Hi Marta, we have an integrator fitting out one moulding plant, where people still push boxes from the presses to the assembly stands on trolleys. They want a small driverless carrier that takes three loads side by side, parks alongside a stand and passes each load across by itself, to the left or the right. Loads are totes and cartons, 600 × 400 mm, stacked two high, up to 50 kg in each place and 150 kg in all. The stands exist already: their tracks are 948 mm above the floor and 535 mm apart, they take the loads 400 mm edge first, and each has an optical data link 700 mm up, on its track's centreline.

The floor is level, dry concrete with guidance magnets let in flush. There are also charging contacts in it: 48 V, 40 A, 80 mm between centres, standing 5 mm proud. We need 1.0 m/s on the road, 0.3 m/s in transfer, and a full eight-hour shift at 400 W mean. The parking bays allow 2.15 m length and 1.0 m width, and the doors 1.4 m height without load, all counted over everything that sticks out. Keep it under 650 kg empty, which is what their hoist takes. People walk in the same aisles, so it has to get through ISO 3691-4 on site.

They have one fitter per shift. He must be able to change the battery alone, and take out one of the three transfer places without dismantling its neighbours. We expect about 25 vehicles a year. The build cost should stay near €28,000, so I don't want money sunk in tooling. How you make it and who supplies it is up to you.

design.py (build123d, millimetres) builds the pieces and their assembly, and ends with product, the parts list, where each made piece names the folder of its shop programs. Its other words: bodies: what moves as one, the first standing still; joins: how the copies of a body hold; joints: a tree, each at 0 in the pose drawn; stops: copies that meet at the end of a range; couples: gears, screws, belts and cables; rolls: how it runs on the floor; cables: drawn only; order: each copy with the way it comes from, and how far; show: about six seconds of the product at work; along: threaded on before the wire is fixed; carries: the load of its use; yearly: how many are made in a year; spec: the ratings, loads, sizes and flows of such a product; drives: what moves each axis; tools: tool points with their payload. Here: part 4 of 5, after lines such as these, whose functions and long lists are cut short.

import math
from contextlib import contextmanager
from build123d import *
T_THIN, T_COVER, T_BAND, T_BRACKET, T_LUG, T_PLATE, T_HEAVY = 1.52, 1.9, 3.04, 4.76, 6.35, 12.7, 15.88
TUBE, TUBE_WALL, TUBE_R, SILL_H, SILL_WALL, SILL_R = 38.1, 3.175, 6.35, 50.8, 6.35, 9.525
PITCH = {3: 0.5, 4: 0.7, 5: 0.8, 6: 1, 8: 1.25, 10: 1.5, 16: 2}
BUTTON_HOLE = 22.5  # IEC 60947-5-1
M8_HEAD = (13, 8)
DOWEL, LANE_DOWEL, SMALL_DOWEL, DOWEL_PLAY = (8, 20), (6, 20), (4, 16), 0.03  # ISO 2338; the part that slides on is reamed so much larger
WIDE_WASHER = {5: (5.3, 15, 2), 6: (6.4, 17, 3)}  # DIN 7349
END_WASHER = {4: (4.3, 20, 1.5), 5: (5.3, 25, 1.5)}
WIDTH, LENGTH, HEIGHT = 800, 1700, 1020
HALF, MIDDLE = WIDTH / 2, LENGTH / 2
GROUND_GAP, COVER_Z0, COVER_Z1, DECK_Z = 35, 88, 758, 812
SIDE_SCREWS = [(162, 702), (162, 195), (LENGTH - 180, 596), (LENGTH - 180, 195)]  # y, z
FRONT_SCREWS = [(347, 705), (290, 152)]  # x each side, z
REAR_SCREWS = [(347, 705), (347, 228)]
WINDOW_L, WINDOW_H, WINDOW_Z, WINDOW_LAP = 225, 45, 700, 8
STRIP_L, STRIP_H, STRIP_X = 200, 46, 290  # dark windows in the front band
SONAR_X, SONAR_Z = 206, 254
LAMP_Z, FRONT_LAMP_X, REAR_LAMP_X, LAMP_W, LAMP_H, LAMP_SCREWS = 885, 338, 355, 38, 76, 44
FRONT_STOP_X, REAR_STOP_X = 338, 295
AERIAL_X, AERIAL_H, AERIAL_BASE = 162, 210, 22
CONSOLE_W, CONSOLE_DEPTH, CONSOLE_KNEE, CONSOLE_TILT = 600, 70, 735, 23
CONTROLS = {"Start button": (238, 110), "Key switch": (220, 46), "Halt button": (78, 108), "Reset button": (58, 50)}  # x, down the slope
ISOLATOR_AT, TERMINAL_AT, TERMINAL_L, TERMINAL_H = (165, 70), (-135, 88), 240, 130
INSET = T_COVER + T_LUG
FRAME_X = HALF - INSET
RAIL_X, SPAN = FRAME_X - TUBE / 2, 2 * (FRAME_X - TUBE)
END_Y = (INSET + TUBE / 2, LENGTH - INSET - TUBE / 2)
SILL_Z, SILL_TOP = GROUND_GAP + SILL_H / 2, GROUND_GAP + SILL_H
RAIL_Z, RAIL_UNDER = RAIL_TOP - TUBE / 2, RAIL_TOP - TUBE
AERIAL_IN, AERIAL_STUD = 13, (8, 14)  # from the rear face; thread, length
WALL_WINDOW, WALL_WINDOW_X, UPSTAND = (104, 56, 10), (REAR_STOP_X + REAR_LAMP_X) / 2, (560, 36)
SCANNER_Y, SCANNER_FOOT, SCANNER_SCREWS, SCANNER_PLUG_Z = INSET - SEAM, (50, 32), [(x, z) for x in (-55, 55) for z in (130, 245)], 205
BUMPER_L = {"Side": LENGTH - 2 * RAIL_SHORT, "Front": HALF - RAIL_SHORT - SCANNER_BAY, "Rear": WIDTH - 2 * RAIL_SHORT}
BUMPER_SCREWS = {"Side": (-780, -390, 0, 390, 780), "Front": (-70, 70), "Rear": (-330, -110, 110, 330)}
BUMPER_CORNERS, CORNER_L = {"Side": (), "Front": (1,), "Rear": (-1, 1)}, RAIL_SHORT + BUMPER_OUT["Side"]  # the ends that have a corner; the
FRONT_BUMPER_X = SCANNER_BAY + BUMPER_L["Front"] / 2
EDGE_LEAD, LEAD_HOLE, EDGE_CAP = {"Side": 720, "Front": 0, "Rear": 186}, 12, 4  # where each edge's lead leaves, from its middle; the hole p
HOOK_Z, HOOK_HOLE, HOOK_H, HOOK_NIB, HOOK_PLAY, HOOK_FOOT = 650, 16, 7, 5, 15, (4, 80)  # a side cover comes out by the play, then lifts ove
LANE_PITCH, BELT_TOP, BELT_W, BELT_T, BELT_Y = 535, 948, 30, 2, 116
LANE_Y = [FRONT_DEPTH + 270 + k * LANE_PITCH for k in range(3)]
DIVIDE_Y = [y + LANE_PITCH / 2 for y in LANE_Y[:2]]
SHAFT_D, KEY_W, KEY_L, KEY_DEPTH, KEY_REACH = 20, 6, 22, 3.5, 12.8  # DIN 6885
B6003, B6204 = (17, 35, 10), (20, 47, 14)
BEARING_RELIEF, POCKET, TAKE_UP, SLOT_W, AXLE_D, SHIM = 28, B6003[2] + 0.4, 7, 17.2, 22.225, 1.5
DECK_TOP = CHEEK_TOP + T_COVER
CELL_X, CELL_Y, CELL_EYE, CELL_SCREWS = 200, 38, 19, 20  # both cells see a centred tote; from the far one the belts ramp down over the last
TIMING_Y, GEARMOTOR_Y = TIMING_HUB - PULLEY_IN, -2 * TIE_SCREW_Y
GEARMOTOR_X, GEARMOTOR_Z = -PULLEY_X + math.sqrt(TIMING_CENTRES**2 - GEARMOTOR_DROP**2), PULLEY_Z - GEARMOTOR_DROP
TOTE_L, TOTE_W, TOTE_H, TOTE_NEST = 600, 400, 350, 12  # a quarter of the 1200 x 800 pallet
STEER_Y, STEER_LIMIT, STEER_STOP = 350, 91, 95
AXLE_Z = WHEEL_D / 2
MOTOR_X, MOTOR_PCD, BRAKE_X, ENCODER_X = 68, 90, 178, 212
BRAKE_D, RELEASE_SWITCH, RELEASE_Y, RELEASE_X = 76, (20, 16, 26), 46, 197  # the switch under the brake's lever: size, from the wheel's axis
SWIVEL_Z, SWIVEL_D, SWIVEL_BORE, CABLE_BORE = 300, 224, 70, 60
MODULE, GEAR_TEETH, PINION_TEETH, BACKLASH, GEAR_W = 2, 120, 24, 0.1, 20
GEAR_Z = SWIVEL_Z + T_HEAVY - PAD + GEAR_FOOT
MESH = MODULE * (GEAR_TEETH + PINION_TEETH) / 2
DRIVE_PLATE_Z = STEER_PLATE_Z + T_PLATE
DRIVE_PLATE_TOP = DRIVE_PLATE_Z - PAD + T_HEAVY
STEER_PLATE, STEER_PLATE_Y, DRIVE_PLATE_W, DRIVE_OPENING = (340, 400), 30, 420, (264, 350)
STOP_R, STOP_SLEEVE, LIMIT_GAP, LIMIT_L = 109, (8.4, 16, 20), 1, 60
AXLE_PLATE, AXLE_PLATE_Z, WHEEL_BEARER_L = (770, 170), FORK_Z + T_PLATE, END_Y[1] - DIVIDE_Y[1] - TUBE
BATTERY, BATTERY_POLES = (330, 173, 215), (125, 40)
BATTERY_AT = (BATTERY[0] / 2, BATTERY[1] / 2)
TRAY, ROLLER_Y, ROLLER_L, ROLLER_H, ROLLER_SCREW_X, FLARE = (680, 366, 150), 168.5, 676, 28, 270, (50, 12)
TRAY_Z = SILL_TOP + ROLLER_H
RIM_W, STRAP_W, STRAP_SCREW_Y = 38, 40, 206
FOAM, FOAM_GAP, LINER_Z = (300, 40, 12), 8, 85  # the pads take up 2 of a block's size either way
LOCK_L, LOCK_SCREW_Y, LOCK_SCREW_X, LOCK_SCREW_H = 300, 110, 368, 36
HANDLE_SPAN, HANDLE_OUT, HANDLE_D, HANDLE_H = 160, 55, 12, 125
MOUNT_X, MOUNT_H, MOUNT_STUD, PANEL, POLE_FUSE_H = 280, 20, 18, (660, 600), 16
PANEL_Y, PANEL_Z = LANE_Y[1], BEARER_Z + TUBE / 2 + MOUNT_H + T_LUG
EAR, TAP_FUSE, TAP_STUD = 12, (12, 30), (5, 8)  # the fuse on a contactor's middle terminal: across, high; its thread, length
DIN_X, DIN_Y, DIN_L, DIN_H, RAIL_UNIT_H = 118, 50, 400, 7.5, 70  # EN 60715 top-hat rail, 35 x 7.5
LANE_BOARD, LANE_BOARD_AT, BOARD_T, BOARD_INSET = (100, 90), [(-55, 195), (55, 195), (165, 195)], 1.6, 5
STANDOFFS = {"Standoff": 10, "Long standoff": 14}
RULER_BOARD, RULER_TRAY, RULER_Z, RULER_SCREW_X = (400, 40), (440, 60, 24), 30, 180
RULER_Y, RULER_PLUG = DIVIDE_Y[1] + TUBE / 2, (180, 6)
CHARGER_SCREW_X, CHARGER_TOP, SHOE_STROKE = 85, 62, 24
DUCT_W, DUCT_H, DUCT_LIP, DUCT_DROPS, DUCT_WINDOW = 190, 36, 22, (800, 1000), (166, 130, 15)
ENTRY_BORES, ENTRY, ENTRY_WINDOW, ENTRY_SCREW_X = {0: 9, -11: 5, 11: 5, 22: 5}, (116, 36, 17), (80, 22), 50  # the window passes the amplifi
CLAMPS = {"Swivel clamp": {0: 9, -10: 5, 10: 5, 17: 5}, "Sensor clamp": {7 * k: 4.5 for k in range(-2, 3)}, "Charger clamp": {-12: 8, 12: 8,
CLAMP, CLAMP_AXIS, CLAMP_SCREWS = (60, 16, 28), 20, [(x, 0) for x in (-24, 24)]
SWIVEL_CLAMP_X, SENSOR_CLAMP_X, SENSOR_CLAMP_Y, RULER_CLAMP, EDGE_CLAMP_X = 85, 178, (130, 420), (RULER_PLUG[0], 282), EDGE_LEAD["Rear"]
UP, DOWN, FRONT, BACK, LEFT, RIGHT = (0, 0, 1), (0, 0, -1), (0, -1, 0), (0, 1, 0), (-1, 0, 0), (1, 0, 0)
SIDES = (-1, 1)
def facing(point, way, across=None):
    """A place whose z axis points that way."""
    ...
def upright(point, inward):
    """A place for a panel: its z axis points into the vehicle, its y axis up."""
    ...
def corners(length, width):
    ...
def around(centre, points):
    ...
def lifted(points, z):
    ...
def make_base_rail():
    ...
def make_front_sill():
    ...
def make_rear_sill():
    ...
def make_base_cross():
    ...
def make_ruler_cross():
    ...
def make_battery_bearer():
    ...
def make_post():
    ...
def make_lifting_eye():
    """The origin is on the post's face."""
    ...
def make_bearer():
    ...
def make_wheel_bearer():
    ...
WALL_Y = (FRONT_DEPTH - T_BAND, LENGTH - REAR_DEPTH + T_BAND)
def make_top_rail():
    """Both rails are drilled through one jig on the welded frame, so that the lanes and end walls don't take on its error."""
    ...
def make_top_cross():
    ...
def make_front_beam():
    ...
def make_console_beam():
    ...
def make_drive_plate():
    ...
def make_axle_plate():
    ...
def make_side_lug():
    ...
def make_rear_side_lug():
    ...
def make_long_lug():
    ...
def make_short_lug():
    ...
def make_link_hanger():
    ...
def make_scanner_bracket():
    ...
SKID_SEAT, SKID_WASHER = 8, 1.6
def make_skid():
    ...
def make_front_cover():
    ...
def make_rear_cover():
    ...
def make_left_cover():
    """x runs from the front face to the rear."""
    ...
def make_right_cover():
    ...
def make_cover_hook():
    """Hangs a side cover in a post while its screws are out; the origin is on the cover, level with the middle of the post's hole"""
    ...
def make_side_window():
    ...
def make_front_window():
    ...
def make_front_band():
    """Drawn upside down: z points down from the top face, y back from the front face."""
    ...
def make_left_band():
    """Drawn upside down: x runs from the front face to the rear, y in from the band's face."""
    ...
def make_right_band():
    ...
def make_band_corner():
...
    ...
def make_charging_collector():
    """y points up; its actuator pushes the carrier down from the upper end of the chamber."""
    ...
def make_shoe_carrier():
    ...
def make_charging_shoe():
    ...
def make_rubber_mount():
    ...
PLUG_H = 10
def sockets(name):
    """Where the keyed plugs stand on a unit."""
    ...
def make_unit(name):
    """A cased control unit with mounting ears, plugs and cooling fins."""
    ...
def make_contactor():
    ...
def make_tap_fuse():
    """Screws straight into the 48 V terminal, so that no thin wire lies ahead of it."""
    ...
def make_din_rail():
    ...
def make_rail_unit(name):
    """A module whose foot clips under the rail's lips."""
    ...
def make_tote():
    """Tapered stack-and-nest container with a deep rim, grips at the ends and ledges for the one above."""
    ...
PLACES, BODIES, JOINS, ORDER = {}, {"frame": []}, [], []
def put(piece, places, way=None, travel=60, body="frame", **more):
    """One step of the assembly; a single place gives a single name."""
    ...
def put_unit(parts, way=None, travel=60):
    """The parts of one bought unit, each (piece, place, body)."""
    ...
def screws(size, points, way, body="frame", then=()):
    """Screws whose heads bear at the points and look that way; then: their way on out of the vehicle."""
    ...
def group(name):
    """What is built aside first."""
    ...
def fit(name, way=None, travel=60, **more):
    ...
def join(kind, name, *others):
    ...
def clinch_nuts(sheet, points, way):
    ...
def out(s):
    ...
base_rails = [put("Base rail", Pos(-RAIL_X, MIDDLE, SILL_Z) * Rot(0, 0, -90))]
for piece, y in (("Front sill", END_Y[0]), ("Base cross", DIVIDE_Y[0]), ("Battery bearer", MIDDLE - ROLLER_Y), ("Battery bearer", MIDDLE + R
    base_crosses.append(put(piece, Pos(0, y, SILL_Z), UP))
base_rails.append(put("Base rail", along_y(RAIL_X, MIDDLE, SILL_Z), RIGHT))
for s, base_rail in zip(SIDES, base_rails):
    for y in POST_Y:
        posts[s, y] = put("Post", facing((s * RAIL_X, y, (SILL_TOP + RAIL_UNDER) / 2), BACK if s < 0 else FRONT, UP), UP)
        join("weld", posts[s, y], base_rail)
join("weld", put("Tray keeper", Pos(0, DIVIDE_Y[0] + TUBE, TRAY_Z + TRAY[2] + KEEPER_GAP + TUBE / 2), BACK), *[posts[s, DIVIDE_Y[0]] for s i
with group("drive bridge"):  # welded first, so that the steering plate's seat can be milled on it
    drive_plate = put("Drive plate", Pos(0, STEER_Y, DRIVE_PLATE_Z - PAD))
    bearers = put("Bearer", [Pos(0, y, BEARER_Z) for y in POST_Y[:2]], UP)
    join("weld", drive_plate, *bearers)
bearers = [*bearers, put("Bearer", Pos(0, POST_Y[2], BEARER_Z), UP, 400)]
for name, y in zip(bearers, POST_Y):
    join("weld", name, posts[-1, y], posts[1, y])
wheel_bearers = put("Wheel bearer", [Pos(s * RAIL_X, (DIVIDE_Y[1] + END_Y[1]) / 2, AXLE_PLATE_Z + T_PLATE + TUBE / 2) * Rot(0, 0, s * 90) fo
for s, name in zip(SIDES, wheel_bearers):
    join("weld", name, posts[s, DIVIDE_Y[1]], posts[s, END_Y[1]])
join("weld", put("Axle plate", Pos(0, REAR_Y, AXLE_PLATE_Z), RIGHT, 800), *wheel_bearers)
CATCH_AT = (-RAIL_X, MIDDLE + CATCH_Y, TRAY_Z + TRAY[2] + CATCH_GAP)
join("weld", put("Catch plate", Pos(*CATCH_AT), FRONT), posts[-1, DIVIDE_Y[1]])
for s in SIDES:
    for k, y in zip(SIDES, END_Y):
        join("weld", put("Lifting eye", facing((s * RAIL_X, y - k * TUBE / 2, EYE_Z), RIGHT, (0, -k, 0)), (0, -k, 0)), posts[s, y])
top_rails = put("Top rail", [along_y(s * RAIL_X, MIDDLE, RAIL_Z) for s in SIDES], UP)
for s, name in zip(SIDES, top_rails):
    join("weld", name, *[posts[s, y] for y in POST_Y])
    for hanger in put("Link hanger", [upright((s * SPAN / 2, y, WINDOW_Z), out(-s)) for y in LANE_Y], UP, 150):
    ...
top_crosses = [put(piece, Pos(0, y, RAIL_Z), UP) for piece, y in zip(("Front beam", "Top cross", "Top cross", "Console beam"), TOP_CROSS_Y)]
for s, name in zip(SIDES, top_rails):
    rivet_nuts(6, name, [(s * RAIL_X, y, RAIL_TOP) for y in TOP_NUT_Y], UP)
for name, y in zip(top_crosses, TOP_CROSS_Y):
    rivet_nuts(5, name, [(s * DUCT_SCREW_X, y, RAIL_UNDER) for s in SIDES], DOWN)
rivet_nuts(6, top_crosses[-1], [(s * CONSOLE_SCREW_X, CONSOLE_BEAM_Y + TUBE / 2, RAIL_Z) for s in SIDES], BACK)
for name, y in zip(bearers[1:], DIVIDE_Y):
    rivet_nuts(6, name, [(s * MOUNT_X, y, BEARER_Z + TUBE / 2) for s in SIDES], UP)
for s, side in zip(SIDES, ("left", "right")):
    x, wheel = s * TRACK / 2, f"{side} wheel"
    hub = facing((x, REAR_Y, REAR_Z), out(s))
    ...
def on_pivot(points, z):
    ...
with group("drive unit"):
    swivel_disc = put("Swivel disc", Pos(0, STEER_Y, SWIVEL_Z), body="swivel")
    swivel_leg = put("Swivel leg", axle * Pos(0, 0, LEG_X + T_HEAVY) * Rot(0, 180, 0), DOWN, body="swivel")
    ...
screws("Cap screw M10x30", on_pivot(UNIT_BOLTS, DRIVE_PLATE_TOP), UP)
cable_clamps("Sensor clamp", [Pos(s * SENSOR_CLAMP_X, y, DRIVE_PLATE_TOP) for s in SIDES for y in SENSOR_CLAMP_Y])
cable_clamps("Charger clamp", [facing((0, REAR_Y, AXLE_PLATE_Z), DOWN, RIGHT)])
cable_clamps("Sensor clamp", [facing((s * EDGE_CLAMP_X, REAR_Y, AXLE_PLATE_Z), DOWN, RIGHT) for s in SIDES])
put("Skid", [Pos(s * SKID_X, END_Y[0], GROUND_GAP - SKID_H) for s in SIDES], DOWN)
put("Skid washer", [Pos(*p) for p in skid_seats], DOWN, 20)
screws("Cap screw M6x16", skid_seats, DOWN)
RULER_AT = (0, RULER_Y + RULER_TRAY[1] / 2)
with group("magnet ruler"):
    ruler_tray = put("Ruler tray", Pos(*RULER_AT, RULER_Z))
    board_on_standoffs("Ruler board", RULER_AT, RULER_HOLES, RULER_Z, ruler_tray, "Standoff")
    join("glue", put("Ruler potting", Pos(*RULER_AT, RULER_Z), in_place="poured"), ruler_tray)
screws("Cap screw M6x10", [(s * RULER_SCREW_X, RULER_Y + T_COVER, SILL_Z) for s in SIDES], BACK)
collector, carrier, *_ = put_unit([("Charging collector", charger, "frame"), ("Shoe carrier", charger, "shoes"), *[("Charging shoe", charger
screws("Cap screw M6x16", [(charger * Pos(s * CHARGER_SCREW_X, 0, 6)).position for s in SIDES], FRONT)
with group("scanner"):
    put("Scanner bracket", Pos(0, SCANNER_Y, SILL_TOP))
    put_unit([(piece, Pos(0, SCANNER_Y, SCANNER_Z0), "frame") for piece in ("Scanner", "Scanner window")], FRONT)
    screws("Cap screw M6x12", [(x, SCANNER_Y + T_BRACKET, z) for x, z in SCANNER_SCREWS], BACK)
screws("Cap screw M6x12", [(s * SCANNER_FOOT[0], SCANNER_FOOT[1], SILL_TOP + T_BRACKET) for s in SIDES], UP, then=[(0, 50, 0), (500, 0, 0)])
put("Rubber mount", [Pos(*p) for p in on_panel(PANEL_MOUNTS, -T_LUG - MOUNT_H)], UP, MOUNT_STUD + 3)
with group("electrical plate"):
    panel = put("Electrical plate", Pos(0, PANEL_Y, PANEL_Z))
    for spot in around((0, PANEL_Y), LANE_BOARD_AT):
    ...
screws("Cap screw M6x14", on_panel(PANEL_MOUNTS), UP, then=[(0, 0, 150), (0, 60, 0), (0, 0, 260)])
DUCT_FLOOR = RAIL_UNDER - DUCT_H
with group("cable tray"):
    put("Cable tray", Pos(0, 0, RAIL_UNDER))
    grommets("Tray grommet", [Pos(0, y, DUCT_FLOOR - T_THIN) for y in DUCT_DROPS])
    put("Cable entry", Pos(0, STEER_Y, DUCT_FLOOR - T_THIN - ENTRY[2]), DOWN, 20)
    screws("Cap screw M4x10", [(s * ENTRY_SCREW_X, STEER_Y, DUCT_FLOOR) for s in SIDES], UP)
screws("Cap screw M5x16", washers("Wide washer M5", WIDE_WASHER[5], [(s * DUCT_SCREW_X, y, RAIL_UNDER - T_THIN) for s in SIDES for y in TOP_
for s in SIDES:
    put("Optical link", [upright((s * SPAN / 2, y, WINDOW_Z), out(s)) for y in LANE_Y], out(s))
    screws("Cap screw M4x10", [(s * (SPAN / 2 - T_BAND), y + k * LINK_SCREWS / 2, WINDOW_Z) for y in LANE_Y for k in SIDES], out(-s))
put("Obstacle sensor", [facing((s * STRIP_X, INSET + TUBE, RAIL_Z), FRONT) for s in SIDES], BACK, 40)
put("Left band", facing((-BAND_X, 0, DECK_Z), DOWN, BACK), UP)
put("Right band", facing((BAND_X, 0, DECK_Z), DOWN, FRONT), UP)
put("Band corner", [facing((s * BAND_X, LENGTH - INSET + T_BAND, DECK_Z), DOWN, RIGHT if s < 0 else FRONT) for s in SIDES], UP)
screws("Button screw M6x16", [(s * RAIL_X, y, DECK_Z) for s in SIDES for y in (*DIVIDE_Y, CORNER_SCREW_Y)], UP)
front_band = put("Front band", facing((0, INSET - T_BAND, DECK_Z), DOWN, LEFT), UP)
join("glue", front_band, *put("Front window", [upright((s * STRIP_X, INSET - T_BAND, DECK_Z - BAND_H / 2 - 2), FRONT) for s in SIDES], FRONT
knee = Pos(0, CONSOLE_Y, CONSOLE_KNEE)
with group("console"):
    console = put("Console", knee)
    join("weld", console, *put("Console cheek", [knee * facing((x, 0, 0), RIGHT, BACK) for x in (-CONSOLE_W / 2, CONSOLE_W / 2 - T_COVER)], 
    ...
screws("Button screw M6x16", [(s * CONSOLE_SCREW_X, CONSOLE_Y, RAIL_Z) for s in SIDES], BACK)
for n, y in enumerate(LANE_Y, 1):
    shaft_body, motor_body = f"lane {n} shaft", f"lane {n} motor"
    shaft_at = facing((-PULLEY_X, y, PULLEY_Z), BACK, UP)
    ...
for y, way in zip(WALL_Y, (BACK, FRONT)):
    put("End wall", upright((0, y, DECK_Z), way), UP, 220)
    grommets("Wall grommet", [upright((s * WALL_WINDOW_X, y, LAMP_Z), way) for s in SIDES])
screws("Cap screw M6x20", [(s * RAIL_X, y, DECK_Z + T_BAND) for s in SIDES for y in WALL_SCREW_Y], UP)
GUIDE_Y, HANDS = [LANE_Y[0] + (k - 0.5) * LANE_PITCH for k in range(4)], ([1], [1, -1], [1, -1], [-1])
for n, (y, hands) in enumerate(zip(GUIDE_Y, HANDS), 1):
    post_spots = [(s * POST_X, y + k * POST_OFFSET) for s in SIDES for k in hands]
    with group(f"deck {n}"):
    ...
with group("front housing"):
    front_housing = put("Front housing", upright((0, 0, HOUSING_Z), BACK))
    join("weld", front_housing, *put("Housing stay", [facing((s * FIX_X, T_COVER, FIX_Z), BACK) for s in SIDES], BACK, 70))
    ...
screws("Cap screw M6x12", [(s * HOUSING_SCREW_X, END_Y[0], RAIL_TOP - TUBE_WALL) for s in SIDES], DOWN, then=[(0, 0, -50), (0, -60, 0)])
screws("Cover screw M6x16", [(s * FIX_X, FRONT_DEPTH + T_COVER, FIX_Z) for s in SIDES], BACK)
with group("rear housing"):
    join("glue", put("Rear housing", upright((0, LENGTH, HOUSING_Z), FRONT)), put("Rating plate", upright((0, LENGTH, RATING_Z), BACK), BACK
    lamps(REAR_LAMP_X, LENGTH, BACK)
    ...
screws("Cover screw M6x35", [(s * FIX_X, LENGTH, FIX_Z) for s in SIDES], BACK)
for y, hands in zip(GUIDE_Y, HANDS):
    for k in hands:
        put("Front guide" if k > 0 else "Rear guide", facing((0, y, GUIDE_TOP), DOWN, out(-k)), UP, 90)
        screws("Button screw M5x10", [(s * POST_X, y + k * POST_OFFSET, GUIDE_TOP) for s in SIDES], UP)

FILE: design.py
# ---------------------------------------------------------------- bumpers: safety edges, pressed into their rails from the front
for side, point, way, along in [*[("Side", (s * FRAME_X, MIDDLE, SILL_Z), out(s), BACK) for s in SIDES],
                                *[("Front", (s * FRONT_BUMPER_X, INSET, SILL_Z), FRONT, out(s)) for s in SIDES], ("Rear", (0, LENGTH - INSET, SILL_Z), BACK, RIGHT)]:
    place = facing(point, along, way)
    rail = put(f"{side} bumper rail", place, way)
    screws("Button screw M6x10", [(place * Pos(RAIL_BACK, 0, z)).position for z in BUMPER_SCREWS[side]], way)
    join("press", put("Lead bush", facing((place * Pos(RAIL_BACK, 0, EDGE_LEAD[side])).position, way), way, 50), rail)
    ends = [("Bumper corner", place * Rot(90 - s * 90, 0, 0) * Pos(0, 0, BUMPER_L[side] / 2), "frame") if s in BUMPER_CORNERS[side] else
            (f"{side} bumper cap", place * Pos(0, 0, s * (BUMPER_L[side] - EDGE_CAP) / 2), "frame") for s in SIDES]
    join("snap", put_unit([(f"{side} bumper", place, "frame"), *ends], way, 30)[0], rail)

# ---------------------------------------------------------------- battery
put("Roller rail", [Pos(0, MIDDLE + s * ROLLER_Y, SILL_TOP) * Rot(0, 0, 90 - s * 90) for s in SIDES], LEFT, 760)
screws("Button screw M6x10", [(k * ROLLER_SCREW_X, MIDDLE + s * ROLLER_Y, SILL_TOP + 2) for s in SIDES for k in SIDES], UP, then=[(0, 0, 50), (-760, 0, 0)])


def locking_bar(s):
    put("Locking bar", Pos(s * TRAY[0] / 2, MIDDLE, SILL_TOP) * Rot(0, 0, 90 - s * 90), out(s), 120)
    screws("Cap screw M6x10", [(s * LOCK_SCREW_X, MIDDLE + k * LOCK_SCREW_Y, SILL_TOP + T_BAND) for k in SIDES], UP)


def on_tray_rim(z):
    return lifted(around((0, MIDDLE), corners(2 * BATTERY_AT[0], 2 * STRAP_SCREW_Y)), TRAY_Z + TRAY[2] + z)


def on_tray_end(x):
    return [(-x, MIDDLE + k * LOCK_SCREW_Y, TRAY_Z + LOCK_SCREW_H) for k in SIDES]


# The right bar is only a stop, so that the battery leaves with the left cover off.
POLE_Z, POLE_Y = TRAY_Z + T_BAND + POLE_H, BATTERY_AT[1] + BATTERY_POLES[1]
POLE_IN, POLE_OUT = BATTERY_AT[0] - BATTERY_POLES[0], BATTERY_AT[0] + BATTERY_POLES[0]
locking_bar(1)
for k, side in zip(SIDES, ("left", "right")):
    with group(f"{side} strap"):
        join("glue", put("Battery strap", Pos(k * BATTERY_AT[0], MIDDLE, TRAY_Z)), put("Battery pad", facing((k * BATTERY_AT[0], MIDDLE, TRAY_Z + STRAP_TOP), DOWN, BACK), DOWN, 90))
with group("battery"):
    battery_tray = put("Battery tray", Pos(0, MIDDLE, TRAY_Z))
    clinch_nuts(battery_tray, on_tray_end(TRAY[0] / 2 - T_BAND), RIGHT)
    clinch_nuts(battery_tray, on_tray_rim(-T_BAND), DOWN)
    put("Tray handle", facing((-TRAY[0] / 2, MIDDLE, TRAY_Z + HANDLE_H), LEFT, BACK), LEFT)
    screws("Button screw M6x16", [(T_BAND - TRAY[0] / 2, MIDDLE + s * HANDLE_SPAN / 2, TRAY_Z + HANDLE_H) for s in SIDES], RIGHT)
    for s in SIDES:
        join("glue", battery_tray, put("Battery pad", upright((s * (TRAY[0] / 2 - T_BAND), MIDDLE, TRAY_Z + LINER_Z), out(-s)), out(-s), 10),
             *put("Battery pad", [upright((k * BATTERY_AT[0], MIDDLE + s * (TRAY[1] / 2 - T_BAND), TRAY_Z + LINER_Z), (0, -s, 0)) for k in SIDES], (0, -s, 0), 10))
    for s in SIDES:
        for k in SIDES:
            join("rests", battery_tray, put("Battery", Pos(k * BATTERY_AT[0], MIDDLE + s * BATTERY_AT[1], TRAY_Z + T_BAND) * Rot(0, 0, 90 - s * 90), UP, 240))
    for side in ("left", "right"):
        fit(f"{side} strap", UP, 120)
    screws("Button screw M6x16", on_tray_rim(T_BAND), UP)
    put("Pole fuse", Pos(-POLE_OUT, MIDDLE - POLE_Y, POLE_Z), UP, 15)
fit("battery", LEFT, 800)
locking_bar(-1)
screws("Cap screw M6x10", on_tray_end(TRAY[0] / 2 + T_BAND), LEFT)
put_unit([(piece, Pos(*CATCH_AT) * Pos(0, 0, T_LUG), "frame") for piece in ("Catch body", "Catch pin")], UP, 20)

# ---------------------------------------------------------------- covers and load
for s, piece in zip(SIDES, ("Left cover", "Right cover")):
    with group(piece.lower()):
        cover = put(piece, upright((s * HALF, 0, 0), out(-s)))
        join("weld", cover, *put("Cover hook", [facing((s * (HALF - T_COVER), y, HOOK_Z), (0, s, 0), out(-s)) for y in DIVIDE_Y], out(-s)))
        join("glue", cover, *put("Side window", [upright((s * (HALF - T_COVER), y, WINDOW_Z), out(-s)) for y in LANE_Y], out(-s)))
    fit(piece.lower(), path=[[s * (HOOK_PLAY - 1), 0, 0], [0, 0, HOOK_NIB], [s * 70, 0, 0]])
    screws("Cover screw M6x10", [(s * HALF, y, z) for y, z in SIDE_SCREWS], out(s))
with group("front cover"):
    put("Front cover", upright((0, 0, 0), BACK))
    put("Sonar", [facing((s * SONAR_X, 0, SONAR_Z), FRONT) for s in SIDES], FRONT)
    put("Sonar nut", [facing((s * SONAR_X, T_COVER, SONAR_Z), BACK) for s in SIDES], BACK)
fit("front cover", FRONT, 220)
screws("Cover screw M6x10", [(s * x, 0, z) for s in SIDES for x, z in FRONT_SCREWS], FRONT)
put("Rear cover", upright((0, LENGTH, 0), FRONT), BACK, 130)
screws("Cover screw M6x10", [(s * x, LENGTH, z) for s in SIDES for x, z in REAR_SCREWS], BACK)
blue_tote = put("Blue tote", Pos(0, LANE_Y[0], BELT_TOP), UP, 120, "load")
join("rests", put("Green tote", Pos(0, LANE_Y[0], BELT_TOP + TOTE_H - TOTE_NEST), UP, 40, "load"), blue_tote)

# ================================================================ harness
CABLES, taken = [], {}
POWER, PAIR, LIGHT_PAIR, SIGNAL, COAX = 8, 7, 5.5, 4.5, 3  # across: 16 mm2 single core, two cores of 2.5 mm2, two of 1 mm2, screened signal cable, aerial lead
RED, BLACK, GREY, ORANGE, YELLOW, VIOLET = "red plastic", "black rubber", "grey plastic", "orange plastic", "yellow plastic", "#6a3d9a plastic"
DUCT_Z, OVER_LIP = DUCT_FLOOR + 6.5, DECK_Z - 5
BOARD_PLUGS = {"supply": (-41, 16), "motor": (16, 18), "control": (0, -38), "left cell": (-26, -38), "right cell": (26, -38)}


def cable(d, finish, *points, turns_from=None):
    """Straight runs between the points, with bends of four diameters' radius; from point turns_from on it is tied to the swivel."""
    p = [Vector(*q) for q in points]
    ways = [(b - a).normalized() for a, b in zip(p, p[1:])]
    stations = [(0, p[0], ways[0])]
    for k, (u, v) in enumerate(zip(ways, ways[1:]), 1):
        cut = 4 * d * math.tan(math.radians(u.get_angle(v)) / 2)
        stations += [(k, p[k] - u * cut, u), (k, p[k] + v * cut, v)] if cut > 1 else [(k, p[k], u)]
    stations.append((len(p) - 1, p[-1], ways[-1]))
    body = lambda k: "swivel" if turns_from is not None and k >= turns_from else "frame"
    CABLES.append({"d": d, "finish": finish, "through": [[body(k), [round(c, 2) for c in q], [round(c, 3) for c in w]] for k, q, w in stations]})


def plug(unit, copy=0):
    """The next free plug of a unit on the electrical plate."""
    k = taken[unit, copy] = taken.get((unit, copy), -1) + 1
    return (PLACES[unit][copy] * Pos(*sockets(unit)[k])).position + Vector(0, 0, PLUG_H)


def board_plug(n, name):
    return (PLACES["Lane board"][n] * Pos(*BOARD_PLUGS[name], BOARD_T)).position


def level():
    """The runs over the plate lie in layers."""
    return PANEL_Z + 128 + 8 * (len(CABLES) % 11)


def down_to(x, y, end):
    return [(x, y, level()), (end.X, end.Y, level()), end]


def hop(d, finish, a, b):
    """From plug to plug; between plugs of one row it swings out in front of the others."""
    over = PANEL_Z + DIN_H + RAIL_UNIT_H + PLUG_H if a.Z > PANEL_Z else a.Z
    top, swing = max(a.Z, b.Z, over) + 4 * d + 6 + 5 * (len(CABLES) % 4), 8 * d + 14
    aside = [(p.X, p.Y - swing, top) for p in (a, b)] if d < POWER and abs(a.Y - b.Y) < 12 else []
    cable(d, finish, a, (a.X, a.Y, top), *aside, (b.X, b.Y, top), b)


def along_tray(d, x, y, end):
    """Along the cable tray from y, and down through the nearer window."""
    rear = y > PANEL_Y
    drop = DUCT_DROPS[rear] + SIDES[rear] * (DUCT_WINDOW[1] / 2 - 6 - 4 * d)
    return [(x, drop, DUCT_Z), *down_to(x, drop, end)]


def slot(d, x, y):
    """The next free place in one quarter of the tray, counted from its wall."""
    quarter = (y > PANEL_Y, x > 0)
    edge = taken.get(quarter, DUCT_WINDOW[0] / 2 - 3)
    taken[quarter] = edge - d - 1.5
    return math.copysign(edge - d / 2, x)


def by_tray(d, finish, end, *points):
    """From a device to above the cable tray, into it and on to a plug."""
    last, y, z = points[-1]
    x = slot(d, last, y)
    cable(d, finish, *points, (x, y, z), (x, y, DUCT_Z), *along_tray(d, x, y, end))


def from_console(d, finish, end, x, down, depth, y):
    """Straight out of the back of a console device as far as y, and up beside the tray."""
    back = (knee * on_slope(x, down, -depth)).position
    z = back.Z - (back.Y - y) * math.tan(math.radians(CONSOLE_TILT))
    riser = x if abs(x) > DUCT_W / 2 + DUCT_LIP + 10 else math.copysign(SENSOR_CLAMP_X, x)
    by_tray(d, finish, end, back, *[(x, y, z)] * (riser != x), (riser, y, z), (riser, y, OVER_LIP))


# Lanes
for n, y in enumerate(LANE_Y):
    hop(LIGHT_PAIR, BLACK, plug("Branch fuses"), board_plug(n, "supply"))
    hop(SIGNAL, GREY, plug("IO module"), board_plug(n, "control"))
    y += GEARMOTOR_Y + WORM_AT[1]
    x = slot(LIGHT_PAIR, GEARMOTOR_X, y)
    cable(LIGHT_PAIR, ORANGE, (x, y, GEARMOTOR_Z - WORM_AT[0] - WORM_MOTOR[0] / 2), (x, y, DUCT_Z), *along_tray(LIGHT_PAIR, x, y, board_plug(n, "motor")))
for n, y in enumerate(GUIDE_Y[:3]):
    for s, name in zip(SIDES, ("left cell", "right cell")):
        x, cell = s * CELL_X, y + CELL_Y
        by_tray(SIGNAL, GREY, board_plug(n, name), (x, cell, DECK_TOP), (x, cell, DECK_Z + 30), *[(x, cell + 48, DECK_Z + 30)] * (n == 0))
    for x, cell, _ in (place.position for place in CELLS[2:]):
        by_tray(SIGNAL, GREY, plug("IO module"), (x, y + cell, DECK_TOP), (x, y + cell, DECK_Z + 30), (x, y + 98, DECK_Z + 30))

# Battery and 48 V
RISER_X = PANEL[0] / 2 + 30
for s in SIDES:
    hop(POWER, BLACK, Vector(-POLE_IN, MIDDLE + s * POLE_Y, POLE_Z), Vector(POLE_IN, MIDDLE + s * POLE_Y, POLE_Z))
hop(POWER, BLACK, Vector(POLE_OUT, MIDDLE - POLE_Y, POLE_Z), Vector(POLE_OUT, MIDDLE + POLE_Y, POLE_Z))
LIVE, SWITCHED = 0, 1  # the two busbar blocks
hop(POWER, RED, plug("Battery socket"), plug("Main fuse"))
hop(POWER, BLACK, plug("Battery socket"), plug("Busbar block", LIVE))
for s, finish, z in ((-1, RED, POLE_Z + POLE_FUSE_H), (1, BLACK, POLE_Z)):
    y = MIDDLE + s * POLE_Y
    cable(POWER, finish, (-POLE_OUT, y, z), (-POLE_OUT, y, z + 40), (-RISER_X, y, z + 40), *down_to(-RISER_X, y, plug("Battery socket")))
for s, y, end in zip(SIDES, (1545, 1533), (plug("Main fuse"), plug("Busbar block", LIVE))):
    from_console(POWER, RED, end, ISOLATOR_AT[0] + s * 12, ISOLATOR_AT[1], T_COVER + ISOLATOR_L, y)
TERMINALS = ("in", "coil", "tap", "mirror", "out")
first, second, charge = ({name: plug("Contactor", k) for name in TERMINALS[::way]} for k, way in enumerate((-1, 1, 1)))


def under_axle_plate(x, y, z, end):
    """Up behind the axle plate and forward through a clamp under it."""
    run = AXLE_PLATE_Z - CLAMP_AXIS
    return [(x, y, z), (x, y, run), (x, RULER_Y + 80, run), *down_to(x, RULER_Y + 80, end)]


for (x, d), finish, end in zip(CLAMPS["Charger clamp"].items(), (BLACK, RED, GREY), (plug("Busbar block", LIVE), plug("Charge fuse"), plug("IO module"))):
    cable(d, finish, *under_axle_plate(x, END_Y[1] - TUBE / 2 - 35, SILL_Z + CHARGER_TOP, end))
hop(POWER, RED, plug("Charge fuse"), charge["in"])
hop(POWER, RED, charge["out"], plug("Main fuse"))
hop(POWER, RED, plug("Busbar block", LIVE), first["in"])
hop(POWER, RED, first["out"], second["in"])
hop(POWER, RED, second["out"], plug("Busbar block", SWITCHED))
hop(POWER, BLACK, plug("Busbar block", LIVE), plug("Busbar block", SWITCHED))
for contactor in (first, second):
    hop(SIGNAL, RED, contactor["tap"] + Vector(0, 0, TAP_FUSE[1]), plug("Precharge relay"))
for finish in (BLACK, RED):
    hop(POWER, finish, plug("Busbar block", SWITCHED), plug("Traction amplifier"))
hop(PAIR, BLACK, plug("Busbar block", SWITCHED), plug("Branch fuses"))
converter_out = plug("Converter")
for bus, load in ((SWITCHED, "Steering amplifier"), (LIVE, "Converter")):
    hop(PAIR, BLACK, plug("Busbar block", bus), plug("Branch fuses"))
    hop(PAIR, BLACK, plug("Branch fuses"), plug(load))
hop(PAIR, BLACK, plug("Traction amplifier"), plug("Brake resistor"))

# 24 V, the safety controller's outputs and the bus
hop(PAIR, BLACK, converter_out, plug("Fuse terminals"))
for unit in ("Computer", "Safety relay", "IO module", "Traction amplifier", "Steering amplifier"):
    hop(SIGNAL, BLACK, plug("Fuse terminals"), plug(unit))
for end in (first["coil"], first["mirror"], second["coil"], second["mirror"], *map(plug, ("Precharge relay", "IO module", "Traction amplifier", "Traction amplifier", "Steering amplifier", "Steering amplifier"))):
    hop(SIGNAL, YELLOW, plug("Safety relay"), end)
for a, b in (("Computer", "IO module"), ("Computer", "Traction amplifier"), ("Traction amplifier", "Steering amplifier"), ("Computer", "Radio"), ("Computer", "Gyroscope")):
    hop(SIGNAL, VIOLET, plug(a), plug(b))
for end in (plug("Horn"), charge["coil"], charge["mirror"]):
    hop(SIGNAL, GREY, plug("IO module"), end)

# Torsion cables to the traction motor, its brake, its encoder and the release switch: they twist over 400 mm, between the cable entry and the swivel's clamp
SWIVEL_LEADS = ((ORANGE, "Traction amplifier", 150, None, 59), (YELLOW, "Safety relay", 195, None, 44), (GREY, "Safety relay", ENCODER_X + 12, None, 28),
                (YELLOW, "Safety relay", RELEASE_X, RELEASE_Y, RELEASE_SWITCH[1] / 2))
for bore, (aside, d), (finish, unit, x, behind, z) in zip(ENTRY_BORES, CLAMPS["Swivel clamp"].items(), SWIVEL_LEADS):
    y, run, loop = STEER_Y + aside, SWIVEL_Z - CLAMP_AXIS, DUCT_FLOOR + 8 + 4 * d
    upper = [*along_tray(d, bore, y, plug(unit))[::-1], (bore, STEER_Y + 190, DUCT_Z), (bore, STEER_Y + 60, loop), (bore, STEER_Y, loop), (bore, STEER_Y, DUCT_FLOOR - 40)]
    end = STEER_Y + (behind or aside)
    cable(d, finish, *upper, (0, y, GEAR_Z + GEAR_TOP), (0, y, run), *[(SWIVEL_CLAMP_X + 30, y, run)] * bool(behind), (x, end, run), (x, end, AXLE_Z + z), turns_from=len(upper))
limit_top = GEAR_Z + GEAR_W + M8_HEAD[1] + LIMIT_GAP + LIMIT_L - DRIVE_PLATE_Z
for d, finish, (x, y), z in ((PAIR, ORANGE, (36, MESH), 160), (SIGNAL, GREY, PINION_AT, 182), *[(SIGNAL, GREY, spot, limit_top) for spot in LIMIT_AT]):
    cable(d, finish, (x, STEER_Y + y, DRIVE_PLATE_Z + z), *down_to(x, STEER_Y + y, plug("Steering amplifier")))
x, y, z = on_pivot([RESOLVER_AT], DRIVE_PLATE_Z + 60)[0]
cable(SIGNAL, YELLOW, (x, y, z), *down_to(x, y, plug("Safety relay")))


# Low sensors and safety edges
def over_drive_plate(x, y, z, clamped, end):
    """Up beside the drive plate and back through its two clamps."""
    run = DRIVE_PLATE_TOP + CLAMP_AXIS
    return [(x, y, z), (x, y, run), (clamped, y, run), (clamped, DIVIDE_Y[0] - 60, run), *down_to(clamped, DIVIDE_Y[0] - 60, end)]


bores = list(CLAMPS["Sensor clamp"])
# The scanner: data, its two switching outputs, the lines that choose its field, and supply
for s, k, finish, unit in ((-1, 0, VIOLET, "Computer"), (-1, 1, YELLOW, "Safety relay"), (1, 0, YELLOW, "Safety relay"), (1, 1, BLACK, "Fuse terminals")):
    x, y, z, turn_y = s * 4, SCANNER_Y + 16, SCANNER_PLUG_Z + 8 * k - 4, SCANNER_Y + 46 + 6 * k
    cable(SIGNAL, finish, (x, y, z), (x, turn_y, z), *over_drive_plate(s * (DRIVE_PLATE_W / 2 + 14 + 8 * k), turn_y, z, s * (SENSOR_CLAMP_X + bores[k]), plug(unit)))
EDGE_OUT = RAIL_DEPTH + 0.1
for s in SIDES:
    cable(SIGNAL, GREY, (s * SONAR_X, 40, SONAR_Z), (s * SONAR_X, 68, SONAR_Z), *over_drive_plate(s * (SONAR_X + 42), 68, SONAR_Z, s * (SENSOR_CLAMP_X + bores[2]), plug("IO module")))
    x, y = s * FRONT_BUMPER_X, MIDDLE + EDGE_LEAD["Side"]
    cable(SIGNAL, YELLOW, (x, INSET - EDGE_OUT, SILL_Z), *over_drive_plate(x, 90, SILL_Z, s * (SENSOR_CLAMP_X + bores[4]), plug("Safety relay")))
    cable(SIGNAL, YELLOW, (s * (FRAME_X + EDGE_OUT), y, SILL_Z), *under_axle_plate(s * (EDGE_CLAMP_X + bores[4]), y, SILL_Z, plug("Safety relay")))
cable(SIGNAL, YELLOW, (EDGE_CLAMP_X, LENGTH - INSET + EDGE_OUT, SILL_Z), *under_axle_plate(EDGE_CLAMP_X, END_Y[1] - 50, SILL_Z, plug("Safety relay")))
(x, y), z, riser = around(RULER_AT, [RULER_PLUG])[0], PANEL_Z + CLAMP_AXIS, PANEL_Y + RULER_CLAMP[1] - 32
cable(SIGNAL, VIOLET, (x, y, RULER_Z + STANDOFFS["Standoff"] + BOARD_T), (x, y, z), (x, riser, z), *down_to(x, riser, plug("Computer")))

# Stop buttons, lamps, obstacle sensors and optical links
for s in SIDES:
    x = s * FRONT_STOP_X
    by_tray(SIGNAL, YELLOW, plug("Safety relay"), (x, FRONT_STOP_Y, HEIGHT - BARREL), (x, FRONT_STOP_Y, LAMP_Z + 16), (x, 140, LAMP_Z + 16))
    by_tray(SIGNAL, YELLOW, plug("Safety relay"), (s * REAR_STOP_X, LENGTH + 1 - BARREL, LAMP_Z), (s * REAR_STOP_X, 1578, LAMP_Z))
    by_tray(SIGNAL, GREY, plug("IO module"), (s * FRONT_LAMP_X, 8, LAMP_Z), (s * FRONT_LAMP_X, 128, LAMP_Z))
    by_tray(SIGNAL, GREY, plug("IO module"), (s * REAR_LAMP_X, LENGTH - 8, LAMP_Z), (s * REAR_LAMP_X, 1568, LAMP_Z))
    by_tray(SIGNAL, GREY, plug("IO module"), (s * STRIP_X, INSET + TUBE + 24, RAIL_Z), (s * STRIP_X, 100, RAIL_Z))
for s in SIDES:
    for y in LANE_Y:
        k, x, inside = (1 if y <= PANEL_Y else -1), s * (SPAN / 2 + 12), s * (SPAN / 2 - 30)
        lead = [(x, y + k * 25, WINDOW_Z), (x, y + k * 55, WINDOW_Z), (inside, y + k * 55, WINDOW_Z)]
        if y == PANEL_Y:
            cable(SIGNAL, GREY, *lead, *down_to(inside, y + 55, plug("IO module")))
        else:
            by_tray(SIGNAL, GREY, plug("IO module"), *lead, (inside, y + k * 55, RAIL_Z))

# Aerials: down inside the rear housing, and through the end wall between stop button and lamp
for s in SIDES:
    x, way, y = s * AERIAL_X, s * WALL_WINDOW_X, LENGTH - AERIAL_IN
    by_tray(COAX, BLACK, plug("Radio"), (x, y, HEIGHT - AERIAL_STUD[1]), (x, y, LAMP_Z + 40), (way, y, LAMP_Z + 40), (way, y, LAMP_Z + 10), (way, 1560, LAMP_Z + 10))

# Console
for k, (piece, spot) in enumerate(CONTROLS.items()):
    unit, finish = ("Safety relay", YELLOW) if piece in ("Reset button", "Key switch") else ("IO module", GREY)
    from_console(SIGNAL, finish, plug(unit), *spot, BARREL, 1520 - 10 * k)
from_console(SIGNAL, GREY, plug("Computer"), *TERMINAL_AT, 36, 1520)


def copies(piece, shape):
    return [place * shape for place in PLACES[piece]]


if __name__ == "__main__":
    tote = make_tote()
    assembly = Compound(children=[
        *copies("Base rail", make_base_rail()),  # Base rail
        *copies("Front sill", make_front_sill()),  # Front sill
        *copies("Base cross", make_base_cross()),  # Base cross
        *copies("Battery bearer", make_battery_bearer()),  # Battery bearer
        *copies("Ruler cross", make_ruler_cross()),  # Ruler cross
        *copies("Rear sill", make_rear_sill()),  # Rear sill
        *copies("Post", make_post()),  # Post
        *copies("Tray keeper", make_tray_keeper()),  # Tray keeper
        *copies("Bearer", make_bearer()),  # Bearer
        *copies("Drive plate", make_drive_plate()),  # Drive plate
        *copies("Wheel bearer", make_wheel_bearer()),  # Wheel bearer
        *copies("Axle plate", make_axle_plate()),  # Axle plate
        *copies("Catch plate", make_catch_plate()),  # Catch plate
        *copies("Lifting eye", make_lifting_eye()),  # Lifting eye
        *copies("Top rail", make_top_rail()),  # Top rail
        *copies("Link hanger", make_link_hanger()),  # Link hanger
        *copies("Side lug", make_side_lug()),  # Side lug
        *copies("Rear side lug", make_rear_side_lug()),  # Rear side lug
        *copies("Short lug", make_short_lug()),  # Short lug
        *copies("Long lug", make_long_lug()),  # Long lug
        *copies("Front beam", make_front_beam()),  # Front beam
        *copies("Top cross", make_top_cross()),  # Top cross
        *copies("Console beam", make_console_beam()),  # Console beam
        *copies("Rivet nut M6", make_rivet_nut(6)),  # Rivet nut M6
        *copies("Rivet nut M5", make_rivet_nut(5)),  # Rivet nut M5
        *copies("Rear wheel", make_rear_wheel()),  # Rear wheel
        *copies("Rear tyre", make_rear_tyre()),  # Rear tyre
        *copies("Wheel bearing outer", make_outer_ring(B6204)),  # Wheel bearing outer
        *copies("Wheel bearing inner", make_inner_ring(B6204)),  # Wheel bearing inner
        *copies("Inner spacer", make_inner_spacer()),  # Inner spacer
        *copies("Outer spacer", make_outer_spacer()),  # Outer spacer
        *copies("Fork top", make_fork_top()),  # Fork top
        *copies("Fork leg", make_fork_leg()),  # Fork leg
        *copies("Dowel 8x20", make_dowel(*DOWEL)),  # Dowel 8x20
        *copies("Rear axle", make_rear_axle()),  # Rear axle

        *copies("Axle washer", make_ring(17, 30, 3)),  # Axle washer
        *copies("Axle nut", make_axle_nut()),  # Axle nut
        *copies("Swivel disc", make_swivel_disc()),  # Swivel disc
        *copies("Swivel leg", make_swivel_leg()),  # Swivel leg
        *copies("Gusset", make_gusset()),  # Gusset
        *copies("Swivel clamp", make_cable_clamp("Swivel clamp")),  # Swivel clamp
        *copies("Ring gear", make_ring_gear()),  # Ring gear
        *copies("Slewing inner", make_slewing_inner()),  # Slewing inner
        *copies("Slewing outer", make_slewing_outer()),  # Slewing outer
        *copies("Wheel gear case", make_wheel_gear_case()),  # Wheel gear case
        *copies("Wheel gear output", make_wheel_gear_output()),  # Wheel gear output
        *copies("Wheel gear sun", make_wheel_gear_sun()),  # Wheel gear sun
        *copies("Traction stator", make_traction_stator()),  # Traction stator
        *copies("Traction rotor", make_traction_rotor()),  # Traction rotor
        *copies("Brake", make_brake()),  # Brake
        *copies("Brake lever", make_brake_lever()),  # Brake lever
        *copies("Release switch", make_release_switch()),  # Release switch
        *copies("Brake disc", make_ring(12, 55, 6)),  # Brake disc
        *copies("Traction encoder", make_traction_encoder()),  # Traction encoder
        *copies("Code disc", make_ring(8, 30, 6)),  # Code disc
        *copies("Wheel hub", make_wheel_hub()),  # Wheel hub
        *copies("Drive tyre", make_drive_tyre()),  # Drive tyre
        *copies("Steering plate", make_steering_plate()),  # Steering plate
        *copies("Steering gear case", make_steering_gear_case()),  # Steering gear case
        *copies("Steering gear output", make_steering_gear_output()),  # Steering gear output
        *copies("Steering stator", make_steering_stator()),  # Steering stator
        *copies("Steering rotor", make_steering_rotor()),  # Steering rotor
        *copies("Steering motor encoder", make_steering_motor_encoder()),  # Steering motor encoder
        *copies("Angle encoder", make_angle_encoder()),  # Angle encoder
        *copies("Angle encoder shaft", make_angle_encoder_shaft()),  # Angle encoder shaft
        *copies("Steering pinion", make_steering_pinion()),  # Steering pinion
        *copies("Encoder pinion", make_encoder_pinion()),  # Encoder pinion
        *copies("End washer M5", make_ring(*END_WASHER[5])),  # End washer M5
        *copies("End washer M4", make_ring(*END_WASHER[4])),  # End washer M4
        *copies("Stop sleeve", make_ring(*STOP_SLEEVE)),  # Stop sleeve
        *copies("Limit switch", make_limit_switch()),  # Limit switch
        *copies("Switch nut", make_thin_nut()),  # Switch nut
        *copies("Gear guard", make_gear_guard()),  # Gear guard
        *copies("Sensor clamp", make_cable_clamp("Sensor clamp")),  # Sensor clamp
        *copies("Charger clamp", make_cable_clamp("Charger clamp")),  # Charger clamp
        *copies("Skid", make_skid()),  # Skid
        *copies("Skid washer", make_ring(6.4, 12, SKID_WASHER)),  # Skid washer
        *copies("Ruler tray", make_ruler_tray()),  # Ruler tray
        *copies("Standoff", make_ring(3, STANDOFF_D, STANDOFFS["Standoff"])),  # Standoff
        *copies("Ruler board", make_ruler_board()),  # Ruler board
        *copies("Ruler potting", make_ruler_potting()),  # Ruler potting
        *copies("Charging collector", make_charging_collector()),  # Charging collector
        *copies("Shoe carrier", make_shoe_carrier()),  # Shoe carrier
        *copies("Charging shoe", make_charging_shoe()),  # Charging shoe
        *copies("Scanner bracket", make_scanner_bracket()),  # Scanner bracket
        *copies("Scanner", make_scanner()),  # Scanner
        *copies("Scanner window", make_scanner_window()),  # Scanner window
        *copies("Rubber mount", make_rubber_mount()),  # Rubber mount
        *copies("Electrical plate", make_electrical_plate()),  # Electrical plate
        *copies("Long standoff", make_ring(3, STANDOFF_D, STANDOFFS["Long standoff"])),  # Long standoff
        *copies("Lane board", make_lane_board()),  # Lane board
        *copies("Traction amplifier", make_unit("Traction amplifier")),  # Traction amplifier
        *copies("Steering amplifier", make_unit("Steering amplifier")),  # Steering amplifier
        *copies("Brake resistor", make_unit("Brake resistor")),  # Brake resistor
        *copies("Battery socket", make_unit("Battery socket")),  # Battery socket
        *copies("Main fuse", make_unit("Main fuse")),  # Main fuse
        *copies("Charge fuse", make_unit("Charge fuse")),  # Charge fuse
        *copies("Branch fuses", make_unit("Branch fuses")),  # Branch fuses
        *copies("Contactor", make_contactor()),  # Contactor
        *copies("Tap fuse", make_tap_fuse()),  # Tap fuse
        *copies("Precharge relay", make_unit("Precharge relay")),  # Precharge relay
        *copies("Busbar block", make_unit("Busbar block")),  # Busbar block
        *copies("Converter", make_unit("Converter")),  # Converter
        *copies("Computer", make_unit("Computer")),  # Computer
        *copies("Radio", make_unit("Radio")),  # Radio
        *copies("Gyroscope", make_unit("Gyroscope")),  # Gyroscope
        *copies("Horn", make_unit("Horn")),  # Horn
        *copies("DIN rail", make_din_rail()),  # DIN rail
        *copies("Safety relay", make_rail_unit("Safety relay")),  # Safety relay
        *copies("IO module", make_rail_unit("IO module")),  # IO module
        *copies("Fuse terminals", make_rail_unit("Fuse terminals")),  # Fuse terminals
        *copies("Cable tray", make_cable_tray()),  # Cable tray
        *copies("Tray grommet", make_grommet(DUCT_WINDOW, T_THIN)),  # Tray grommet
        *copies("Cable entry", make_cable_entry()),  # Cable entry
        *copies("Wide washer M5", make_ring(*WIDE_WASHER[5])),  # Wide washer M5
        *copies("Optical link", make_optical_link()),  # Optical link
        *copies("Obstacle sensor", make_obstacle_sensor()),  # Obstacle sensor
        *copies("Left band", make_left_band()),  # Left band
        *copies("Right band", make_right_band()),  # Right band
        *copies("Band corner", make_band_corner()),  # Band corner
        *copies("Front band", make_front_band()),  # Front band
        *copies("Front window", make_front_window()),  # Front window
        *copies("Console", make_console()),  # Console
        *copies("Console cheek", make_console_cheek()),  # Console cheek
        *copies("Start button", make_push_button()),  # Start button
        *copies("Button nut", make_lock_nut(22)),  # Button nut
        *copies("Key switch", make_selector(30, BARREL)),  # Key switch
        *copies("Halt button", make_push_button()),  # Halt button
        *copies("Reset button", make_push_button()),  # Reset button
        *copies("Isolator knob", make_selector(50, ISOLATOR_BARREL)),  # Isolator knob
        *copies("Isolator", make_isolator()),  # Isolator
        *copies("Terminal", make_terminal()),  # Terminal
        *copies("Display", make_display()),  # Display
        *copies("Keypad", make_keypad()),  # Keypad
        *copies("Drive shaft", make_drive_shaft()),  # Drive shaft
        *copies("Key", make_key()),  # Key
        *copies("Shaft pulley", make_toothed_pulley(SHAFT_D, KEY_W, KEY_REACH)),  # Shaft pulley
        *copies("Drive pulley", make_drive_pulley()),  # Drive pulley
        *copies("Lane bearing inner", make_inner_ring(B6003)),  # Lane bearing inner
        *copies("Lane bearing outer", make_outer_ring(B6003)),  # Lane bearing outer
        *copies("Idler", make_idler()),  # Idler
        *copies("Idler axle", make_idler_axle()),  # Idler axle
        *copies("Shim", make_ring(17.1, 22, SHIM)),  # Shim
        *copies("Motor bracket", make_motor_bracket()),  # Motor bracket
        *copies("Lane gearmotor", make_lane_gearmotor()),  # Lane gearmotor
        *copies("Lane gearmotor output", make_lane_gearmotor_output()),  # Lane gearmotor output
        *copies("Motor pulley", make_toothed_pulley(OUTPUT_D, 5, 9.3)),  # Motor pulley
        *copies("Front cheek", make_front_cheek()),  # Front cheek
        *copies("Dowel 6x20", make_dowel(*LANE_DOWEL)),  # Dowel 6x20
        *copies("Tie bar", make_tie_bar()),  # Tie bar
        *copies("Dowel 4x16", make_dowel(*SMALL_DOWEL)),  # Dowel 4x16
        *copies("Guard rod", make_guard_rod()),  # Guard rod
        *copies("Toothed belt", make_toothed_belt()),  # Toothed belt
        *copies("Belt bed", make_belt_bed()),  # Belt bed
        *copies("Belt", make_belt()),  # Belt
        *copies("Rear cheek", make_rear_cheek()),  # Rear cheek
        *copies("Lane cover", make_lane_cover()),  # Lane cover
        *copies("Apron", make_apron()),  # Apron
        *copies("Lane foot", make_lane_foot()),  # Lane foot
        *copies("Wide washer M6", make_ring(*WIDE_WASHER[6])),  # Wide washer M6
        *copies("End wall", make_end_wall()),  # End wall
        *copies("Wall grommet", make_grommet(WALL_WINDOW, T_BAND)),  # Wall grommet
        *copies("End deck cover", make_end_deck_cover()),  # End deck cover
        *copies("Photocell", make_photocell()),  # Photocell
        *copies("Guide post", make_guide_post()),  # Guide post
        *copies("Deck cover", make_deck_cover()),  # Deck cover
        *copies("Clinch nut", make_clinch_nut()),  # Clinch nut
        *copies("Front housing", make_front_housing()),  # Front housing
        *copies("Housing stay", make_housing_stay()),  # Housing stay
        *copies("Lamp", make_lamp()),  # Lamp
        *copies("Lamp lens", make_lamp_lens()),  # Lamp lens
        *copies("Stop collar", make_stop_collar()),  # Stop collar
        *copies("Stop button", make_stop_button()),  # Stop button
        *copies("Rear housing", make_rear_housing()),  # Rear housing
        *copies("Rating plate", make_rating_plate()),  # Rating plate
        *copies("Stop disc", make_ring(BUTTON_HOLE, 60, 1)),  # Stop disc
        *copies("Aerial base", make_aerial_base()),  # Aerial base
        *copies("Aerial", make_aerial()),  # Aerial
        *copies("Aerial nut", make_thin_nut()),  # Aerial nut
        *copies("Housing spacer", make_ring(6.4, 14, LENGTH - T_COVER - WALL_Y[1])),  # Housing spacer
        *copies("Front guide", make_front_guide()),  # Front guide
        *copies("Rear guide", make_rear_guide()),  # Rear guide
        *copies("Side bumper rail", make_side_bumper_rail()),  # Side bumper rail
        *copies("Side bumper", make_side_bumper()),  # Side bumper
        *copies("Front bumper rail", make_front_bumper_rail()),  # Front bumper rail
        *copies("Front bumper", make_front_bumper()),  # Front bumper
        *copies("Rear bumper rail", make_rear_bumper_rail()),  # Rear bumper rail
        *copies("Rear bumper", make_rear_bumper()),  # Rear bumper
        *copies("Lead bush", make_lead_bush()),  # Lead bush
        *copies("Side bumper cap", make_side_bumper_cap()),  # Side bumper cap
        *copies("Front bumper cap", make_front_bumper_cap()),  # Front bumper cap
        *copies("Bumper corner", make_bumper_corner()),  # Bumper corner
        *copies("Roller rail", make_roller_rail()),  # Roller rail
        *copies("Locking bar", make_locking_bar()),  # Locking bar
        *copies("Battery tray", make_battery_tray()),  # Battery tray
        *copies("Battery", make_battery()),  # Battery
        *copies("Battery strap", make_battery_strap()),  # Battery strap
        *copies("Battery pad", make_battery_pad()),  # Battery pad
        *copies("Tray handle", make_tray_handle()),  # Tray handle
        *copies("Catch body", make_catch_body()),  # Catch body
        *copies("Catch pin", make_catch_pin()),  # Catch pin
        *copies("Pole fuse", make_pole_fuse()),  # Pole fuse
        *copies("Left cover", make_left_cover()),  # Left cover
        *copies("Cover hook", make_cover_hook()),  # Cover hook
        *copies("Side window", make_side_window()),  # Side window
        *copies("Right cover", make_right_cover()),  # Right cover
        *copies("Front cover", make_front_cover()),  # Front cover
        *copies("Sonar", make_sonar()),  # Sonar
        *copies("Sonar nut", make_lock_nut(30)),  # Sonar nut
        *copies("Rear cover", make_rear_cover()),  # Rear cover
        *copies("Blue tote", tote),  # Blue tote
        *copies("Green tote", tote),  # Green tote
        *copies("Black screw M5x10", make_button_screw(5, 10)),  # Black screw M5x10
        *copies("Button screw M5x10", make_button_screw(5, 10)),  # Button screw M5x10
        *copies("Button screw M6x10", make_button_screw(6, 10)),  # Button screw M6x10
        *copies("Button screw M6x16", make_button_screw(6, 16)),  # Button screw M6x16
        *copies("Cap screw M10x25", make_cap_screw(10, 25)),  # Cap screw M10x25
        *copies("Cap screw M10x30", make_cap_screw(10, 30)),  # Cap screw M10x30
        *copies("Cap screw M3x6", make_cap_screw(3, 6)),  # Cap screw M3x6
        *copies("Cap screw M3x8", make_cap_screw(3, 8)),  # Cap screw M3x8
        *copies("Cap screw M4x10", make_cap_screw(4, 10)),  # Cap screw M4x10
        *copies("Cap screw M4x16", make_cap_screw(4, 16)),  # Cap screw M4x16
        *copies("Cap screw M4x35", make_cap_screw(4, 35)),  # Cap screw M4x35
        *copies("Cap screw M4x8", make_cap_screw(4, 8)),  # Cap screw M4x8
        *copies("Cap screw M5x10", make_cap_screw(5, 10)),  # Cap screw M5x10
        *copies("Cap screw M5x12", make_cap_screw(5, 12)),  # Cap screw M5x12
        *copies("Cap screw M5x16", make_cap_screw(5, 16)),  # Cap screw M5x16
        *copies("Cap screw M5x20", make_cap_screw(5, 20)),  # Cap screw M5x20
        *copies("Cap screw M6x10", make_cap_screw(6, 10)),  # Cap screw M6x10
        *copies("Cap screw M6x12", make_cap_screw(6, 12)),  # Cap screw M6x12
        *copies("Cap screw M6x14", make_cap_screw(6, 14)),  # Cap screw M6x14
        *copies("Cap screw M6x16", make_cap_screw(6, 16)),  # Cap screw M6x16
        *copies("Cap screw M6x20", make_cap_screw(6, 20)),  # Cap screw M6x20
        *copies("Cap screw M6x25", make_cap_screw(6, 25)),  # Cap screw M6x25
        *copies("Cap screw M6x40", make_cap_screw(6, 40)),  # Cap screw M6x40
        *copies("Cap screw M8x16", make_cap_screw(8, 16)),  # Cap screw M8x16
        *copies("Cap screw M8x25", make_cap_screw(8, 25)),  # Cap screw M8x25
        *copies("Cap screw M8x30", make_cap_screw(8, 30)),  # Cap screw M8x30
        *copies("Cap screw M8x55", make_cap_screw(8, 55)),  # Cap screw M8x55
        *copies("Cover screw M6x10", make_cover_screw(10)),  # Cover screw M6x10
        *copies("Cover screw M6x16", make_cover_screw(16)),  # Cover screw M6x16
        *copies("Cover screw M6x35", make_cover_screw(35)),  # Cover screw M6x35
        *copies("Flat screw M5x16", make_flat_screw(5, 16)),  # Flat screw M5x16
        *copies("Set screw M4x10", make_set_screw(4, 10)),  # Set screw M4x10
        *copies("Set screw M5x6", make_set_screw(5, 6)),  # Set screw M5x6
        *copies("Set screw M5x8", make_set_screw(5, 8)),  # Set screw M5x8
        *copies("Set screw M6x16", make_set_screw(6, 16)),  # Set screw M6x16
    ])


# ================================================================ the product
def made(material, finish, *names):
    return {name: {"folder": name.lower().replace(" ", "_"), "material": material, "finish": finish} for name in names}


def bought(name, finish, grams=None, threads=(), **more):
    return {"bought": name, "finish": finish, **({"grams": grams} if grams else {}), **({"threads": list(threads)} if threads else {}), **more}


def thread(d, start, end, male=False, pitch=None):
    return {"male": male, "d": d, "pitch": pitch or PITCH[d], "from": list(start), "to": list(end)}


def tapped(d, points, z0, z1):
    return [thread(d, (x, y, z0), (x, y, z1)) for x, y in points]


S235, DC01, ALU, STAINLESS = "mild steel S235", "steel DC01", "aluminium 6061-T6", "stainless steel 304"
WHITE, BAND_RED, DECK_BLACK, FRAME_GREY, ZINC, STEEL, DARK = "#ececee paint", "#9c0f1a paint", "#161618 paint", "#3a3d42 paint", "zinc steel", "steel", "black plastic"
SCREWS = {"Cap": "ISO4762", "Button": "ISO7380", "Black": "ISO7380", "Flat": "ISO10642", "Set": "ISO4026"}
SLEWING = "sealed four-point slewing ring bearing 100 x 200 x 27"
WHEEL_GEAR = "planetary gearbox 35:1 for a drive wheel, 150 Nm, with two tapered roller bearings and a lip seal"
TRACTION = "permanent-magnet servo motor 48 V 750 W 3000 rpm, 2.4 Nm, with temperature switch, safety encoder and spring-applied brake 24 V 3 Nm, 60 ms, with latching hand release and two-contact release switch"
STEERING = "servo motor 48 V 150 W 3000 rpm with planetary gearbox 50:1 and encoder"
GEARMOTOR = "worm gear motor 48 V 150 W, 30:1, 95 rpm, 7.5 Nm, self-locking"
DRIVE_WHEEL, ANGLE = "flange drive wheel 250 x 80, polyurethane on cast iron, 900 kg", "two-channel safety absolute encoder 24 V, multi-turn, SIL 2, PL d"
SCANNER, STOP, LAMP = "safety laser scanner 24 V 17 W with protective and warning fields switched by two-channel inputs", "emergency stop button 22 mm, latching, two contacts 24 V 6 A", "amber LED indicator lamp 24 V 2 W"
TERMINAL, WHEEL, CHARGER = "operator terminal 24 V 5 W", "wheel 200 x 45, polyurethane on cast iron, 500 kg", "charging collector 48 V 40 A with a 24 V actuator that lowers two shoes"
SIDE_EDGE = "pressure-sensitive safety edge 51 x 55, EPDM, cut to length and capped, with 8k2 end resistor and M8 plug"
END_EDGE = "pressure-sensitive safety edge 51 x 87, EPDM, made to length with active corners, 8k2 end resistor and M8 plug"
CATCH, AERIAL = "spring indexing plunger M12x1.5, pin 8, stroke 10", "whip aerial 2.4 GHz, 5 dBi, on an M8x1 bulkhead stud, with coaxial lead"
barrel = lambda length=BARREL: [thread(22, (0, 0, 0), (0, 0, -length), True, 1.5)]
pulley_grub = lambda bore: [thread(5, (-16, 0, TIMING_SET_Z), (-bore / 2, 0, TIMING_SET_Z))]

PIECES = {
    **made(S235, FRAME_GREY, "Base rail", "Front sill", "Rear sill", "Base cross", "Ruler cross", "Battery bearer", "Post", "Bearer", "Wheel bearer", "Top rail", "Top cross", "Front beam",
           "Console beam", "Drive plate", "Axle plate", "Side lug", "Rear side lug", "Long lug", "Short lug", "Link hanger", "Swivel disc", "Swivel leg", "Gusset", "Fork top", "Fork leg",
           "Lifting eye", "Catch plate", "Tray keeper", "Battery tray", "Battery strap", "Locking bar"),
